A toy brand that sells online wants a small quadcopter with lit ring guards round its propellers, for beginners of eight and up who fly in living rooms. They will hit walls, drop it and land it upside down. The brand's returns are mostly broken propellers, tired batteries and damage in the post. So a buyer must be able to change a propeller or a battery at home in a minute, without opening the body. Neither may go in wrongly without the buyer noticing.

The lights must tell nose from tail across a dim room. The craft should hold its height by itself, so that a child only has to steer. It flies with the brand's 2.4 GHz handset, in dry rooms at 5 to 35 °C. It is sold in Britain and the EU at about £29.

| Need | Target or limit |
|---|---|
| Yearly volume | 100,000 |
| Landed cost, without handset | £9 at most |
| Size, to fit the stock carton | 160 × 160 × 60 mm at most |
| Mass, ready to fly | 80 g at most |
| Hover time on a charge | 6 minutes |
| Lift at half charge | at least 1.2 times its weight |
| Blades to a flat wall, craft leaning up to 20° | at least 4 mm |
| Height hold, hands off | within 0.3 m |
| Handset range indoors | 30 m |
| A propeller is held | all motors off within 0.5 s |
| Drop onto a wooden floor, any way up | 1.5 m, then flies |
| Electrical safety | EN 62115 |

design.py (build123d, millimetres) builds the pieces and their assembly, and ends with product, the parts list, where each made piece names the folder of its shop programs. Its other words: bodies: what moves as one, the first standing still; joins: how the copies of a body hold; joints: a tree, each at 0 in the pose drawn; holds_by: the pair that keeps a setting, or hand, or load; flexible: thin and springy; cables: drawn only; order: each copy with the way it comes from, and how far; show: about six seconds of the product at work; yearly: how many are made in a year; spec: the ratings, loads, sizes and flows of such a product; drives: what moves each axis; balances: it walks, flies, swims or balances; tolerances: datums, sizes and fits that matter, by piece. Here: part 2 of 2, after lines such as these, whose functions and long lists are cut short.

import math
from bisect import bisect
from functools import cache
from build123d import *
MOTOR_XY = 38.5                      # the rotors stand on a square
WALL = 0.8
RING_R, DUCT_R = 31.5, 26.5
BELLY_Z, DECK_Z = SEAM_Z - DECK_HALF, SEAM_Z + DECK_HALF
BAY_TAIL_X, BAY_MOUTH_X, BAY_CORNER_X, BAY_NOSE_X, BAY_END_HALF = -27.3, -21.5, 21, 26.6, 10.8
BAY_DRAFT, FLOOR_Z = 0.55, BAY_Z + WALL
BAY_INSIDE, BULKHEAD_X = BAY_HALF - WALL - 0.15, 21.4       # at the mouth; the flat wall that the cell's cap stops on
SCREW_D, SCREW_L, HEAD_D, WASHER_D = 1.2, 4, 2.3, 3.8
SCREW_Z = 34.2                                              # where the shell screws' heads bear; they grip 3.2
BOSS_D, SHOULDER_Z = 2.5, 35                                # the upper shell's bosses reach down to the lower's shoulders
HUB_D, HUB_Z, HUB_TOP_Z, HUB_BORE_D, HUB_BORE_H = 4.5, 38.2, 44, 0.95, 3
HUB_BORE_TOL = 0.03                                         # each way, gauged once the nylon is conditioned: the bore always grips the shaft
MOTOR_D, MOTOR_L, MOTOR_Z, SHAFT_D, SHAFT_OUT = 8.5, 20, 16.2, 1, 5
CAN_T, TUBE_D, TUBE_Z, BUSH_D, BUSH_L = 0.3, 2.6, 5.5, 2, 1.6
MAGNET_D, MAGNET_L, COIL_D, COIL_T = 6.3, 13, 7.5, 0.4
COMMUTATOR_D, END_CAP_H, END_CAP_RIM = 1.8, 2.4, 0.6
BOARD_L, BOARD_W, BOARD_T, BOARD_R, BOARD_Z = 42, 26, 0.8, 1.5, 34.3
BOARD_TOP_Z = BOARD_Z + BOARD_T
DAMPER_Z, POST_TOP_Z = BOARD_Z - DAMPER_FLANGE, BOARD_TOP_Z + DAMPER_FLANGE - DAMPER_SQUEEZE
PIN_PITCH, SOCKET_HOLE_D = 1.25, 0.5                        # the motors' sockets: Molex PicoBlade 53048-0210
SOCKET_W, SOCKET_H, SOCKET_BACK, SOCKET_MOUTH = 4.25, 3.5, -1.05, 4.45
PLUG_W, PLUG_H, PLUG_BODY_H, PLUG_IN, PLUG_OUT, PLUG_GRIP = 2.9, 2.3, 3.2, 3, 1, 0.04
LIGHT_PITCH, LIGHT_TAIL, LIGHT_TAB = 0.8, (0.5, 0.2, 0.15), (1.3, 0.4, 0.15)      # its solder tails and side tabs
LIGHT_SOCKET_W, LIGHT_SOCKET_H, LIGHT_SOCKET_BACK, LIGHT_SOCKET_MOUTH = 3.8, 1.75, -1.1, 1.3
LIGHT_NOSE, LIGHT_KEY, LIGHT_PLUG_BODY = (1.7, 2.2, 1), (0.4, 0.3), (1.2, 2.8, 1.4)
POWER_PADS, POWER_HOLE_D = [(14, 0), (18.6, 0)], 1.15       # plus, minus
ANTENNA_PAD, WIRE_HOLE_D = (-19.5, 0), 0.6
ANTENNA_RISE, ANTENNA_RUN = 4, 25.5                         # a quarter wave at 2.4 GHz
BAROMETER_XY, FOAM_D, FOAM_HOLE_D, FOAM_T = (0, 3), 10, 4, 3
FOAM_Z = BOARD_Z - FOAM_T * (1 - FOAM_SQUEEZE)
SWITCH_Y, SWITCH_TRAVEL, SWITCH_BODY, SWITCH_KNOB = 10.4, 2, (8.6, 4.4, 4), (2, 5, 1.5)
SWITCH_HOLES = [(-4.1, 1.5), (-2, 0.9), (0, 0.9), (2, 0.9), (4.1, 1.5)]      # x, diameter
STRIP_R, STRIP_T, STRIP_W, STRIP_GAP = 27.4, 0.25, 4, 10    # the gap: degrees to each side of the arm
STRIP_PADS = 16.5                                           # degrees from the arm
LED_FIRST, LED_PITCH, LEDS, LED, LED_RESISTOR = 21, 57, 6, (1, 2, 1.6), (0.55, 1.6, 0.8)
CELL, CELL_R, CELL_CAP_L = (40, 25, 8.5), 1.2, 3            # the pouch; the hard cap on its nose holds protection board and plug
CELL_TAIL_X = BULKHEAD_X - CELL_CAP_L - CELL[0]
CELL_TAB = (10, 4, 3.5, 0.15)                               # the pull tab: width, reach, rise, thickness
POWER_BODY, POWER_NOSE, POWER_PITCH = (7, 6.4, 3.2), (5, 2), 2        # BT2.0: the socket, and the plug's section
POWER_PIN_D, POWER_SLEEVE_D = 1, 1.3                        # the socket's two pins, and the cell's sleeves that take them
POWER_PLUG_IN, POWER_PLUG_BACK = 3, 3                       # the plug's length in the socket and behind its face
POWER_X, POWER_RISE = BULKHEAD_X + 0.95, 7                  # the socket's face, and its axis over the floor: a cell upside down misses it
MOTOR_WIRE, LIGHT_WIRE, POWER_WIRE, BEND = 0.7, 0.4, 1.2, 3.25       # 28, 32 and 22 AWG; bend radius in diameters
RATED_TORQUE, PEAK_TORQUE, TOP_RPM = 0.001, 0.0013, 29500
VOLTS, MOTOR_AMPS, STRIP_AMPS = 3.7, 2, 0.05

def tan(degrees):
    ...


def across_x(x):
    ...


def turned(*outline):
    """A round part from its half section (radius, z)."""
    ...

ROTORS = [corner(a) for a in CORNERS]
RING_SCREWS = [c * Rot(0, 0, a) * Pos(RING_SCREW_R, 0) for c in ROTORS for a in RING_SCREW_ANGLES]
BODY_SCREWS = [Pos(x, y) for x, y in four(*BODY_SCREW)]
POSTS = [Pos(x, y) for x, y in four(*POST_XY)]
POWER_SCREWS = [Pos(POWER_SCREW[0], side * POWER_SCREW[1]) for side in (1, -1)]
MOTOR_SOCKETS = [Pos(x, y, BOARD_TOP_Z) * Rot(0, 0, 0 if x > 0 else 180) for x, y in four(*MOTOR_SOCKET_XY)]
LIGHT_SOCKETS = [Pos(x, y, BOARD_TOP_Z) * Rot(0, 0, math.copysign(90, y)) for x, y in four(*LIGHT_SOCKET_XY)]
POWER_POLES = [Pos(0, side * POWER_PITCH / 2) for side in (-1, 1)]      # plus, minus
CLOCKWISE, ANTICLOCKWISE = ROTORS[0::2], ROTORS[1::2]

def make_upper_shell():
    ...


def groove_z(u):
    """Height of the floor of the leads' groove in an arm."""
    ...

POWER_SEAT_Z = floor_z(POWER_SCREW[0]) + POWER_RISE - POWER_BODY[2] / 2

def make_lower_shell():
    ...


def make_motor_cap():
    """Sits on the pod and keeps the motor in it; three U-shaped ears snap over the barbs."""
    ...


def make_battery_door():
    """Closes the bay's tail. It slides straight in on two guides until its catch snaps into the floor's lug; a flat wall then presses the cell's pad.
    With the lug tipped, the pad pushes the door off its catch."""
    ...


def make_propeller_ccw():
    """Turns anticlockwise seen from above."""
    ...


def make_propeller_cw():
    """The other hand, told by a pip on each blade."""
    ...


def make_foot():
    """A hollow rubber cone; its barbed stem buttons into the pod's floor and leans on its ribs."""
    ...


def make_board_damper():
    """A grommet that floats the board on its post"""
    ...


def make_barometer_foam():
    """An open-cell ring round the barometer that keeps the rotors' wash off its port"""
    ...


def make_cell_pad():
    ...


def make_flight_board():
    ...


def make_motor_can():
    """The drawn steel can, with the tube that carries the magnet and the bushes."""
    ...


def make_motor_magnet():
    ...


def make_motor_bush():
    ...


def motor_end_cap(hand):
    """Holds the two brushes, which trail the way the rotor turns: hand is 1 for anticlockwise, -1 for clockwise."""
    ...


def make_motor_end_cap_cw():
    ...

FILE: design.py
def make_motor_end_cap_ccw():
    return motor_end_cap(1)


def make_motor_rotor():
    """Shaft, commutator and the self-supporting copper cup."""
    shaft, bars, coil, top = SHAFT_D / 2, COMMUTATOR_D / 2, COIL_D / 2, MOTOR_L + SHAFT_OUT
    return turned((0, 0.95), (shaft, 0.95), (shaft, 1.3), (bars, 1.3), (bars, 3.2), (coil, 3.2), (coil, MOTOR_L - 1.5), (coil - COIL_T, MOTOR_L - 1.5),
                  (coil - COIL_T, 4.6), (bars, 4.6), (bars, TUBE_Z - 0.1), (shaft, TUBE_Z - 0.1), (shaft, top - 0.2), (shaft - 0.2, top), (0, top))


def tapping_screw(washer_d):
    """Thread-forming pan head screw 1.2 x 4 with a cross recess; those of the board and the battery socket have a washer head."""
    shank, head, rim = SCREW_D / 2, HEAD_D / 2, 0.3 if washer_d else 0
    collar = [(washer_d / 2, 0), (washer_d / 2, rim)] if washer_d else []
    with BuildPart() as screw:
        add(turned((0, -SCREW_L), (0.3, -SCREW_L), (shank, 0.5 - SCREW_L), (shank, 0), *collar, (head, rim), (head, 0.55), (0.75, 1), (0, 1)))
        with BuildSketch(Plane.XY.offset(1)):
            Rectangle(1.3, 0.3)
            Rectangle(0.3, 1.3)
        extrude(amount=-0.6, mode=Mode.SUBTRACT)
    return screw.part


def make_screw():
    return tapping_screw(0)


def make_board_screw():
    return tapping_screw(WASHER_D)


def make_led_strip():
    """A flexible strip with six LEDs and their resistors, bent round the duct; drawn about its middle plane."""
    with BuildPart() as strip:
        with BuildSketch(Plane.XZ.rotated((0, 0, STRIP_GAP))):
            with Locations((STRIP_R, 0)):
                Rectangle(STRIP_T, STRIP_W, align=(Align.MIN, Align.CENTER))
        revolve(axis=Axis.Z, revolution_arc=360 - 2 * STRIP_GAP)
        for first, size in ((LED_FIRST, LED), (LED_FIRST + 27, LED_RESISTOR)):
            with PolarLocations(STRIP_R + STRIP_T / 2, LEDS, start_angle=first, angular_range=LEDS * LED_PITCH):
                Box(*size, align=(Align.MIN, Align.CENTER, Align.CENTER))
    return strip.part


def plug_nose(grip=0):
    """The keyed part of a 1.25 mm plug that enters its socket."""
    with BuildPart() as nose:
        with BuildSketch(across_x(SOCKET_MOUTH)):
            with Locations((0, SOCKET_H / 2)):
                Rectangle(PLUG_W + grip, PLUG_H + grip)
            with Locations((0.8, SOCKET_H / 2 + PLUG_H / 2)):
                Rectangle(0.5, 0.6)
        extrude(amount=-PLUG_IN)
    return nose.part


def make_lead_socket():
    with BuildPart() as socket:
        with Locations((SOCKET_BACK, 0)):
            Box(SOCKET_MOUTH - SOCKET_BACK, SOCKET_W, SOCKET_H, align=(Align.MIN, Align.CENTER, Align.MIN))
        add(plug_nose(), mode=Mode.SUBTRACT)
        with GridLocations(0, PIN_PITCH, 1, 2):
            Cylinder(SOCKET_HOLE_D / 2 - 0.05, BOARD_T + 0.8, align=(Align.CENTER, Align.CENTER, Align.MAX))
    return socket.part


def make_lead_plug():
    with BuildPart() as plug:
        add(plug_nose(PLUG_GRIP))
        with Locations((SOCKET_MOUTH, 0, SOCKET_H / 2)):
            Box(PLUG_OUT, SOCKET_W, PLUG_BODY_H, align=(Align.MIN, Align.CENTER, Align.CENTER))
    return plug.part


def light_nose(grip=0):
    """The keyed part of a 0.8 mm plug that enters its socket."""
    length, width, height = LIGHT_NOSE
    with BuildPart() as nose:
        with BuildSketch(across_x(LIGHT_SOCKET_MOUTH)):
            with Locations((0, LIGHT_SOCKET_H / 2)):
                Rectangle(width + grip, height + grip)
            with Locations((LIGHT_PITCH / 2, (LIGHT_SOCKET_H + height) / 2)):
                Rectangle(*LIGHT_KEY)
        extrude(amount=-length)
    return nose.part


def make_light_socket():
    """Surface-mounted, on two tails and two side tabs."""
    with BuildPart() as socket:
        with Locations((LIGHT_SOCKET_BACK, 0)):
            Box(LIGHT_SOCKET_MOUTH - LIGHT_SOCKET_BACK, LIGHT_SOCKET_W, LIGHT_SOCKET_H, align=(Align.MIN, Align.CENTER, Align.MIN))
            with GridLocations(0, LIGHT_PITCH, 1, 2):
                Box(*LIGHT_TAIL, align=(Align.MAX, Align.CENTER, Align.MIN))
        with Locations((LIGHT_SOCKET_MOUTH, 0)):
            with GridLocations(0, LIGHT_SOCKET_W, 1, 2):
                Box(*LIGHT_TAB, align=(Align.MAX, Align.CENTER, Align.MIN))
        add(light_nose(), mode=Mode.SUBTRACT)
    return socket.part


def make_light_plug():
    with BuildPart() as plug:
        add(light_nose(PLUG_GRIP))
        chamfer(plug.edges().group_by(Axis.X)[0], 0.1)
        with Locations((LIGHT_SOCKET_MOUTH, 0, LIGHT_SOCKET_H / 2)):
            Box(*LIGHT_PLUG_BODY, align=(Align.MIN, Align.CENTER, Align.CENTER))
    return plug.part


def make_antenna():
    with BuildPart() as antenna:
        with BuildLine(Plane.XZ):
            FilletPolyline((0, -BOARD_T - 0.5), (0, ANTENNA_RISE), (-ANTENNA_RUN, ANTENNA_RISE), radius=1.5)
        with BuildSketch(Plane.XY.offset(-BOARD_T - 0.5)):
            Circle(WIRE_HOLE_D / 2 - 0.04)
        sweep()
    return antenna.part


def make_power_switch():
    """Angled slide switch with its knob toward +y; it stands on z = 0."""
    length, depth, height = SWITCH_BODY
    with BuildPart() as switch:
        Box(*SWITCH_BODY, align=(Align.CENTER, Align.CENTER, Align.MIN))
        for x, d in SWITCH_HOLES:
            with Locations((x, 0, 1)):
                Box(0.3, d - 0.2, BOARD_T + 2, align=(Align.CENTER, Align.CENTER, Align.MAX))
        with Locations((0, 0, height / 2)):
            Box(4 + SWITCH_TRAVEL, 2.1, 2.6, mode=Mode.SUBTRACT)
            Box(SWITCH_KNOB[0] + SWITCH_TRAVEL, depth, SWITCH_KNOB[2] + 0.1, align=(Align.CENTER, Align.MIN, Align.CENTER), mode=Mode.SUBTRACT)
    return switch.part


def make_power_switch_knob():
    width, reach, height = SWITCH_KNOB
    with BuildPart() as knob:
        with Locations((0, 0, SWITCH_BODY[2] / 2)):
            Box(4, 2, 2.5)
            Box(width, SWITCH_BODY[1] / 2 + reach, height, align=(Align.CENTER, Align.MIN, Align.CENTER))
    return knob.part


def make_battery():
    """The pouch, from its tail at x = 0; the end of its wrapping tape is left free as a pull tab."""
    width, reach, rise, tape = CELL_TAB
    with BuildPart() as cell:
        Box(*CELL, align=(Align.MIN, Align.CENTER, Align.MIN))
        fillet(cell.edges().filter_by(lambda edge: edge.center().X < CELL[0] - 1), CELL_R)
        with BuildSketch(Plane.XZ):
            top = CELL[2]
            Polygon((reach, top - tape), (reach, top + tape), (tape - reach, top + tape), (tape - reach, top + rise), (-reach, top + rise),
                    (-reach, top), (CELL_R + 0.5, top), (CELL_R + 0.5, top - tape), align=None)
        extrude(amount=width / 2, both=True)
    return cell.part


def power_nose(grip=0):
    """The keyed section of a BT2.0 plug, about its axis; x = 0 is the socket's face."""
    with BuildPart() as nose:
        with BuildSketch(across_x(-POWER_PLUG_BACK)) as keyed:
            Rectangle(POWER_NOSE[0] + grip, POWER_NOSE[1] + grip)
            chamfer(keyed.vertices().group_by(Axis.X)[0], 0.7)
        extrude(amount=POWER_PLUG_BACK + POWER_PLUG_IN)
    return nose.part


def pole(d, from_x, to_x):
    with BuildPart() as rod:
        with BuildSketch(across_x(from_x)):
            Circle(d / 2)
        extrude(amount=to_x - from_x)
    return rod.part


def make_battery_terminal():
    """A sprung sleeve, from one of the pouch's tabs to the plug's face."""
    with BuildPart() as sleeve:
        add(pole(POWER_SLEEVE_D, BULKHEAD_X - CELL_CAP_L - POWER_X, POWER_PLUG_IN))
        add(pole(POWER_PIN_D, 0, POWER_PLUG_IN), mode=Mode.SUBTRACT)
    return sleeve.part


def make_battery_socket_pin():
    with BuildPart() as pin:
        add(pole(POWER_PIN_D, 0.5, POWER_BODY[0]))
        chamfer(pin.edges().group_by(Axis.X)[0], 0.25)
    return pin.part


def make_battery_cap():
    """The cell's hard nose, drawn solid, in the pouch's frame"""
    with BuildPart() as cap:
        with BuildSketch(across_x(CELL[0])):
            RectangleRounded(*CELL[1:], CELL_R, align=(Align.CENTER, Align.MIN))
        extrude(amount=CELL_CAP_L)
        chamfer(cap.edges().group_by(Axis.X)[-1], 0.3)
        with Locations((POWER_X - CELL_TAIL_X, 0, POWER_RISE)):
            add(power_nose(PLUG_GRIP), mode=Mode.SUBTRACT)
            with Locations(*POWER_POLES):
                add(make_battery_terminal(), mode=Mode.SUBTRACT)
    return cap.part


def make_battery_plug():
    with BuildPart() as plug:
        add(power_nose(PLUG_GRIP))
        chamfer(plug.edges().group_by(Axis.X)[-1], 0.3)
        with Locations(*POWER_POLES):
            add(pole(POWER_SLEEVE_D, -POWER_PLUG_BACK, POWER_PLUG_IN), mode=Mode.SUBTRACT)
    return plug.part


def make_battery_socket():
    with BuildPart() as socket:
        Box(*POWER_BODY, align=(Align.MIN, Align.CENTER, Align.CENTER))
        add(power_nose(), mode=Mode.SUBTRACT)
        chamfer(socket.faces().sort_by(Axis.X)[0].inner_wires()[0].edges(), 0.25)
        with Locations(*POWER_POLES):
            add(make_battery_socket_pin(), mode=Mode.SUBTRACT)
    return socket.part


# ---------------------------------------------------------------- places
MOTOR = Pos(0, 0, MOTOR_Z)
# The strips of the anticlockwise corners lie upside down, so that all four begin toward the nose or the tail
STRIPS = [place * Pos(0, 0, SHOULDER_Z + STRIP_W / 2) * Rot(180 * (k % 2), 0, 0) for k, place in enumerate(ROTORS)]
# The cell slides along the bay's drafted floor until its plug is in the socket and its cap on the bulkhead
BAY_FLOOR = Pos(BAY_MOUTH_X, 0, FLOOR_Z) * Rot(0, -BAY_DRAFT, 0) * Pos(-BAY_MOUTH_X, 0)
CELL_PLACE, POWER_JOINT = BAY_FLOOR * Pos(CELL_TAIL_X, 0), BAY_FLOOR * Pos(POWER_X, 0, POWER_RISE)
PAD_PLACE = CELL_PLACE * Pos(0, 0, CELL[2] / 2) * Rot(0, -90, 0) * Rot(0, 0, 90)
SWITCH = Pos(0, SWITCH_Y, BOARD_TOP_Z)


# ---------------------------------------------------------------- wiring
PLUS_MINUS = (-PIN_PITCH / 2, PIN_PITCH / 2)      # pins 1 and 2 in a motor socket's frame
LIGHT_PLUS_MINUS = (-LIGHT_PITCH / 2, LIGHT_PITCH / 2)


def at(place, x, y, z):
    return (place * Pos(x, y, z)).position


def lead(d, colour, *corners):
    """A wire from point to point, bent at each corner with a radius of over three diameters."""
    points = [Vector(c) for c in corners]
    ways = [(b - a).normalized() for a, b in zip(points, points[1:])]
    through = [(points[0], ways[0])]
    for point, before, after in zip(points[1:], ways, ways[1:]):
        reach = BEND * d * tan(before.get_angle(after) / 2)
        through += [(point - before * reach, before), (point + after * reach, after)]
    through.append((points[-1], ways[-1]))
    return {"d": d, "finish": colour + " plastic", "through": [["airframe", [round(v, 2) for v in p], [round(v, 3) for v in w]] for p, w in through]}


def motor_leads(rotor, socket, hand, colours):
    """Out of the end cap, up the pod's slot, along the arm's groove, and round a loop of 15 mm of slack to the plug; colours: plus, minus."""
    # The pair is twisted, and is drawn side by side
    slot_u, wall_u, low_z, back = MOTOR_D / 2 + 0.55, DUCT_R + WALL, MOTOR_Z - 2.4, SOCKET_MOUTH + PLUG_OUT
    lift, floor, loop_x, loop_y = 0.6, BELLY_Z + WALL + 0.65, back + 8.5, 5
    leads = []
    for colour, pin in zip(colours, PLUS_MINUS):
        v = math.copysign(MOTOR_WIRE / 2, -pin)
        outward = hand * v
        leads.append(lead(MOTOR_WIRE, colour, at(rotor, 0, v, MOTOR_Z), at(rotor, 0, v, low_z), at(rotor, slot_u, v, low_z),
                          at(rotor, slot_u, v, groove_z(slot_u) + lift), at(rotor, wall_u - 0.2, v, groove_z(wall_u - 0.2) + lift),
                          at(rotor, wall_u + 4 - 1.5 * outward, v, floor), at(socket, loop_x + 1.2 * outward, hand * loop_y + 0.6 * v, floor - BOARD_TOP_Z),
                          at(socket, loop_x + 1.2 * outward, pin, SOCKET_H / 2), at(socket, back, pin, SOCKET_H / 2)))
    return leads


def light_leads(strip, socket, hand):
    """From the plug, in a loop over the motor's leads, to the plus and minus pads at the two edges of a light strip's start."""
    back, pads = LIGHT_SOCKET_MOUTH + LIGHT_PLUG_BODY[0], strip * Rot(0, 0, STRIP_PADS)
    leads = []
    for colour, pin, edge in zip(("red", "black"), LIGHT_PLUS_MINUS, (-STRIP_W / 4, STRIP_W / 4)):
        turn_x = back + 4.8 + hand * pin
        leads.append(lead(LIGHT_WIRE, colour, at(socket, back, pin, LIGHT_SOCKET_H / 2), at(socket, turn_x, pin, LIGHT_SOCKET_H / 2),
                          at(pads, STRIP_R + 3.2, 0, edge), at(pads, STRIP_R + STRIP_T, 0, edge)))
    return leads


def power_leads():
    """From the fixed socket up through the chin and over to the board; nothing moves them in use."""
    leads = []
    for k, (colour, pad, place) in enumerate(zip(("red", "black"), POWER_PADS, POWER_POLES)):
        pin = at(POWER_JOINT * place, POWER_BODY[0], 0, 0)
        turn_x, over_z = pin.X + 4.2, BOARD_TOP_Z + 5.6 - 1.4 * k
        leads.append(lead(POWER_WIRE, colour, pin, (turn_x, pin.Y, pin.Z), (turn_x, pin.Y, over_z), (*pad, over_z), (*pad, BOARD_TOP_Z)))
    return leads


if __name__ == "__main__":
    cap, foot, damper, socket, plug = make_motor_cap(), make_foot(), make_board_damper(), make_lead_socket(), make_lead_plug()
    can, magnet, bush, rotor = make_motor_can(), make_motor_magnet(), make_motor_bush(), make_motor_rotor()
    end_cap_cw, end_cap_ccw, strip = make_motor_end_cap_cw(), make_motor_end_cap_ccw(), make_led_strip()
    propeller_cw, propeller_ccw, screw, washer_screw = make_propeller_cw(), make_propeller_ccw(), make_screw(), make_board_screw()
    terminal, socket_pin, light_socket, light_plug = make_battery_terminal(), make_battery_socket_pin(), make_light_socket(), make_light_plug()
    assembly = Compound(children=[
        Location() * make_lower_shell(),  # Lower shell-1
        Location() * make_upper_shell(),  # Upper shell-1
        Location() * make_battery_door(),  # Battery door-1
        *[place * cap for place in ROTORS],  # Motor cap
        *[place * foot for place in ROTORS],  # Foot
        *[place * MOTOR * can for place in ROTORS],  # Motor can
        *[place * MOTOR * magnet for place in ROTORS],  # Motor magnet
        *[place * MOTOR * Pos(0, 0, z) * bush for place in ROTORS for z in (TUBE_Z, MOTOR_L - BUSH_L)],  # Motor bush
        *[place * MOTOR * end_cap_cw for place in CLOCKWISE],  # Motor end cap CW
        *[place * MOTOR * end_cap_ccw for place in ANTICLOCKWISE],  # Motor end cap CCW
        *[place * MOTOR * rotor for place in ROTORS],  # Motor rotor
        *[place * propeller_cw for place in CLOCKWISE],  # Propeller CW
        *[place * propeller_ccw for place in ANTICLOCKWISE],  # Propeller CCW
        *[place * strip for place in (STRIPS[0], STRIPS[3])],  # Green LED strip
        *[place * strip for place in (STRIPS[1], STRIPS[2])],  # Blue LED strip
        Pos(0, 0, BOARD_Z) * make_flight_board(),  # Flight board-1
        *[place * Pos(0, 0, DAMPER_Z) * damper for place in POSTS],  # Board damper
        *[place * Pos(0, 0, POST_TOP_Z) * washer_screw for place in POSTS],  # Board screw
        *[place * socket for place in MOTOR_SOCKETS],  # Lead socket
        *[place * plug for place in MOTOR_SOCKETS],  # Lead plug
        *[place * light_socket for place in LIGHT_SOCKETS],  # Light socket
        *[place * light_plug for place in LIGHT_SOCKETS],  # Light plug
        Pos(*BAROMETER_XY, FOAM_Z) * make_barometer_foam(),  # Barometer foam-1
        Pos(*ANTENNA_PAD, BOARD_TOP_Z) * make_antenna(),  # Antenna-1
        SWITCH * make_power_switch(),  # Power switch-1
        SWITCH * Pos(SWITCH_TRAVEL / 2, 0) * make_power_switch_knob(),  # Power switch knob-1
        CELL_PLACE * make_battery(),  # Battery-1
        CELL_PLACE * make_battery_cap(),  # Battery cap-1
        PAD_PLACE * make_cell_pad(),  # Cell pad-1
        POWER_JOINT * make_battery_plug(),  # Battery plug-1
        *[POWER_JOINT * place * terminal for place in POWER_POLES],  # Battery terminal
        POWER_JOINT * make_battery_socket(),  # Battery socket-1
        *[POWER_JOINT * place * socket_pin for place in POWER_POLES],  # Battery socket pin
        *[place * Pos(0, 0, SCREW_Z) * Rot(180, 0, 0) * screw for place in RING_SCREWS + BODY_SCREWS],  # Screw
        *[place * Pos(0, 0, POWER_SEAT_Z + POWER_BODY[2]) * washer_screw for place in POWER_SCREWS],  # Board screw
    ])


def copies(name, count, first=1):
    return [f"{name}-{k}" for k in range(first, first + count)]


def spin(turns, yaw=1):
    """All rotors in their own directions; yaw speeds up the anticlockwise pair."""
    return {name: 360 * turns * (-1 if hand == "CW" else yaw) for _, name, hand, _ in AXES}


# The motor's number, its axis, its hand, and its number among those of that hand
AXES = [(1, "front left rotor", "CW", 1), (2, "rear left rotor", "CCW", 1), (3, "rear right rotor", "CW", 2), (4, "front right rotor", "CCW", 2)]
MOTOR_NAME = "brushed coreless motor 8520, 3.7 V 7 W, 13500 rpm/V, 1 mm shaft; two CW and two CCW to a set"
STRIP_NAME = "flexible LED strip 4 mm, six {} LEDs with resistors, 3.7 V 50 mA"
SWITCH_NAME = "angled slide switch SK-12D07, 50 V 0.5 A, 5 mm knob"
CELL_NAME = "LiPo pouch cell 852540, 3.7 V 0.5 Ah 25C, with protection board, hard cap and fixed keyed plug BT2.0, 9 A"
POWER_SOCKET_NAME = "keyed socket BT2.0, 2 pins 2.0 mm, 9 A"
SELF_TAPPING = [{"male": True, "d": SCREW_D, "pitch": -0.4, "from": [0, 0, 0], "to": [0, 0, -SCREW_L]}]
SHELL_FINISH, WHITE, BLUE = "translucent white plastic", "white plastic", "#3b86d6 plastic"
UP, DOWN, TAIL = [0, 0, 1], [0, 0, -1], [-1, 0, 0]

product = {
    "name": "Toy quadcopter with LED ring guards",
    "yearly": 100000,
    "balances": True,
    "pieces": {
        "Lower shell": {"folder": "lower_shell", "material": "PP", "finish": SHELL_FINISH},
        "Upper shell": {"folder": "upper_shell", "material": "PP", "finish": SHELL_FINISH},
        "Battery door": {"folder": "battery_door", "material": "PP", "finish": WHITE},
        "Motor cap": {"folder": "motor_cap", "material": "PP", "finish": WHITE},
        "Propeller CW": {"folder": "propeller_cw", "material": "PA6", "finish": BLUE},
        "Propeller CCW": {"folder": "propeller_ccw", "material": "PA6", "finish": BLUE},
        "Foot": {"folder": "foot", "material": "TPE", "finish": "black rubber"},
        "Board damper": {"folder": "board_damper", "material": "silicone", "finish": "grey rubber"},
        "Barometer foam": {"folder": "barometer_foam", "material": "foam", "finish": "black foam"},
        "Cell pad": {"folder": "cell_pad", "material": "foam", "finish": "black foam"},
        "Flight board": {"folder": "flight_board", "material": "FR4", "finish": "#1f7a3d plastic"},
        "Motor can": {"bought": MOTOR_NAME, "material": "steel DC01", "finish": "nickel", "grams": 1.5},
        "Motor magnet": {"bought": MOTOR_NAME, "finish": "blackened steel", "grams": 2.4},
        "Motor bush": {"bought": MOTOR_NAME, "material": "sintered bronze", "finish": "bronze", "grams": 0.03},
        "Motor end cap CW": {"bought": MOTOR_NAME, "material": "PA6", "finish": WHITE, "grams": 0.12},
        "Motor end cap CCW": {"bought": MOTOR_NAME, "material": "PA6", "finish": "black plastic", "grams": 0.12},
        "Motor rotor": {"bought": MOTOR_NAME, "finish": "copper", "grams": 0.9},
        "Green LED strip": {"bought": STRIP_NAME.format("green"), "finish": "#19e66e plastic", "grams": 0.4, "flexible": True},
        "Blue LED strip": {"bought": STRIP_NAME.format("blue"), "finish": "#4650ff plastic", "grams": 0.4, "flexible": True},
        "Lead socket": {"bought": "socket Molex PicoBlade 53048-0210, 2 pins 1.25 mm, 2 A", "material": "PA6", "finish": "#efe9d8 plastic", "grams": 0.07},
        "Lead plug": {"bought": "keyed plug Molex PicoBlade 51021-0200, 2 pins 1.25 mm, 2 A", "material": "PA6", "finish": WHITE, "grams": 0.04},
        "Light socket": {"bought": "socket JST SUR SM02B-SURS-TF, 2 pins 0.8 mm, 0.5 A", "material": "PA6", "finish": "#efe9d8 plastic", "grams": 0.03},
        "Light plug": {"bought": "keyed plug JST SUR 02SUR-32S, 2 pins 0.8 mm, 0.5 A", "material": "PA6", "finish": WHITE, "grams": 0.01},
        "Antenna": {"bought": "antenna wire 2.4 GHz, 31 mm", "material": "copper", "finish": "tin", "grams": 0.05},
        "Power switch": {"bought": SWITCH_NAME, "finish": "nickel", "grams": 0.45},
        "Power switch knob": {"bought": SWITCH_NAME, "finish": "black plastic", "grams": 0.06},
        "Battery": {"bought": CELL_NAME, "finish": "aluminium", "grams": 13.5},
        "Battery cap": {"bought": CELL_NAME, "material": "ABS", "finish": "black plastic", "grams": 0.3},
        "Battery plug": {"bought": CELL_NAME, "material": "PA6", "finish": WHITE, "grams": 0.08},
        "Battery terminal": {"bought": CELL_NAME, "material": "phosphor bronze", "finish": "brass", "grams": 0.06},
        "Battery socket": {"bought": POWER_SOCKET_NAME, "material": "PA6", "finish": WHITE, "grams": 0.16},
        "Battery socket pin": {"bought": POWER_SOCKET_NAME, "material": "brass C360", "finish": "brass", "grams": 0.04},
        "Screw": {"bought": "tapping screw for plastics 1.2x4, cross pan head", "material": "cold-heading steel C10C", "finish": "nickel", "threads": SELF_TAPPING},
        "Board screw": {"bought": "tapping screw for plastics 1.2x4, cross washer head", "material": "cold-heading steel C10C", "finish": "nickel", "threads": SELF_TAPPING},
    },
    "tolerances": {f"Propeller {hand}": {"features": [{"at": [0, 0, HUB_Z + HUB_BORE_H / 2], "d": HUB_BORE_D, "size": [-HUB_BORE_TOL, HUB_BORE_TOL]}]}
                   for hand in ("CW", "CCW")},
    "bodies": {"airframe": ["Lower shell-1"],
               **{name: [f"Motor rotor-{k}", f"Propeller {hand}-{n}"] for k, name, hand, n in AXES},
               "switch knob": ["Power switch knob-1"]},
    "joins": [*([motor, "Lower shell-1", "press"] for motor in copies("Motor can", 4)),
              *([f"Propeller {hand}-{n}", f"Motor rotor-{k}", "press"] for k, _, hand, n in AXES),
              *([cap, "Lower shell-1", "snap"] for cap in copies("Motor cap", 4)),
              *([cap, motor, "press"] for cap, motor in zip(copies("Motor cap", 4), copies("Motor can", 4))),
              *([foot, "Lower shell-1", "snap"] for foot in copies("Foot", 4)),
              *([socket, "Flight board-1", "solder"] for socket in copies("Lead socket", 4) + copies("Light socket", 4)),
              # A plug is held by its contacts' springs and a friction ramp, and pulls out by hand
              *([plug, socket, "press"] for plug, socket in zip(copies("Lead plug", 4), copies("Lead socket", 4))),
              *([plug, socket, "press"] for plug, socket in zip(copies("Light plug", 4), copies("Light socket", 4))),
              ["Battery plug-1", "Battery socket-1", "press"],
              ["Antenna-1", "Flight board-1", "solder"], ["Power switch-1", "Flight board-1", "solder"],
              ["Cell pad-1", "Battery-1", "glue"], ["Battery door-1", "Lower shell-1", "snap"]],
    "joints": [*({"name": name, "type": "hinge", "on": "airframe", "moves": name, "at": at(place, 0, 0, HUB_Z), "axis": UP} for (_, name, _, _), place in zip(AXES, ROTORS)),
               {"name": "power switch", "type": "slide", "on": "airframe", "moves": "switch knob", "at": at(SWITCH, 0, 0, SWITCH_BODY[2] / 2), "axis": [1, 0, 0],
                "range": [-SWITCH_TRAVEL, 0], "holds_by": ["Power switch knob-1", "Power switch-1"]}],
    "drives": [{"joint": name, "by": [f"Motor can-{k}", f"Motor rotor-{k}"], "rated": RATED_TORQUE, "peak": PEAK_TORQUE, "speed": 6 * TOP_RPM, "brake": False}
               for k, name, _, _ in AXES],
    # Rails. VBAT: the cell behind its protection board, 3.7 V, by the BT2.0 plug (9 A) and the 22 AWG pair to J1; it feeds the main switch Q6 and regulator U5.
    #        VSYS: behind Q6, 3.7 V, 4 A in hover and 8.2 A at most with the motors' current limit; once Q6 opens, the divider R2, R3 empties it.
    #        +3V0: from U5, which VSYS enables, 3.0 V 40 mA, for controller U1, gyro U2, radio U3, barometer U4 and the amplifiers, all on the board.
    #        LED_A: from VSYS through the 0.35 A resettable fuse F1, 0.2 A.
    # Motors: front left Q1 and J2, rear left Q2 and J3, rear right Q3 and J4, front right Q4 and J5, each by a 28 AWG pair and a 1.25 mm plug.
    #        Each has a shunt (R18 to R21) and its amplifier (U6 to U9), which U1 reads in mid pulse: it trims the duty to hold 2 A,
    #        in starts and throttle steps too, and stops all four when one draws that at under half duty for 0.2 s, as only a jammed rotor does.
    # Lights: four strips of 50 mA on J6 to J9, switched together by Q5, each by a 32 AWG pair and a 0.8 mm plug.
    # Stop: the slide switch SW1 on the board works Q6's gate; off, it cuts motors, lights and logic, even past a failed motor switch. No brakes, no encoders.
    "cables": [*(wire for (_, _, hand, _), rotor, socket in zip(AXES, ROTORS, MOTOR_SOCKETS)
                 for wire in motor_leads(rotor, socket, *((1, ("red", "blue")) if hand == "CW" else (-1, ("white", "black"))))),
               *(wire for strip, socket, hand in zip(STRIPS, LIGHT_SOCKETS, (1, -1, 1, -1)) for wire in light_leads(strip, socket, hand)),
               *power_leads()],

    # A motor goes in with its leads folded up along the slot; they are then pressed into the arm's groove, and the plug lies in the open shell.
    # The battery socket stands on the board's two stiff leads, and comes down into its seat with the board.
    "order": [{"put": ["Lower shell-1"]},
              *({"put": [f"Motor can-{k}", f"Motor magnet-{k}", *copies("Motor bush", 2, 2 * k - 1), f"Motor end cap {hand}-{n}", f"Motor rotor-{k}"],
                 "from": UP, "travel": 25} for k, _, hand, n in AXES),
              {"put": copies("Motor cap", 4), "from": UP, "travel": 20},
              {"put": copies("Foot", 4), "from": DOWN, "travel": 8},
              {"put": copies("Green LED strip", 2) + copies("Blue LED strip", 2), "from": UP, "travel": 12},
              {"put": ["Barometer foam-1"], "from": UP, "travel": 10},
              {"group": "board", "steps": [{"put": ["Flight board-1"]},
                                           {"put": copies("Light socket", 4), "from": UP, "travel": 8},
                                           {"put": copies("Lead socket", 4), "from": UP, "travel": 8},
                                           {"put": ["Power switch-1", "Power switch knob-1"], "from": UP, "travel": 8},
                                           {"put": ["Antenna-1"], "from": UP, "travel": 8},
                                           {"put": copies("Board damper", 4), "from": UP, "travel": 8}]},
              {"put": ["@board", "Battery socket-1", *copies("Battery socket pin", 2)], "from": UP, "travel": 20},
              {"put": copies("Board screw", 6), "from": UP, "travel": 20},
              *({"put": [plug], "path": [[round(v, 2) for v in place.x_axis.direction * (depth + 0.2)], [0, 0, 12]]}
                for name, places, depth in (("Lead plug", MOTOR_SOCKETS, PLUG_IN), ("Light plug", LIGHT_SOCKETS, LIGHT_NOSE[0]))
                for plug, place in zip(copies(name, 4), places)),
              {"put": ["Upper shell-1"], "from": UP, "travel": 15},
              {"put": copies("Screw", 16), "from": DOWN, "travel": 35},
              {"put": copies("Propeller CW", 2) + copies("Propeller CCW", 2), "from": UP, "travel": 15},
              {"group": "cell", "steps": [{"put": ["Battery-1", "Battery cap-1", "Battery plug-1", *copies("Battery terminal", 2)]},
                                          {"put": ["Cell pad-1"], "from": TAIL, "travel": 8}]},
              {"put": ["@cell"], "from": TAIL, "travel": 95},
              {"put": ["Battery door-1"], "from": TAIL, "travel": 60}],
    "show": [{"move": {"power switch": -SWITCH_TRAVEL}, "seconds": 0.3}, {"move": {"power switch": 0}, "seconds": 0.3}, {"light": True, "seconds": 0.6},
             {"move": spin(2), "seconds": 1.4}, {"move": spin(8), "seconds": 2, "steady": True}, {"move": spin(12, yaw=1.25), "seconds": 1.6, "steady": True}],
    "spec": {"size": [2 * (MOTOR_XY + RING_R), 2 * (MOTOR_XY + RING_R), 50], "grams": 66, "volts": VOLTS, "watts": 15, "run_hours": 0.1, "use": "toy, indoor"},
}
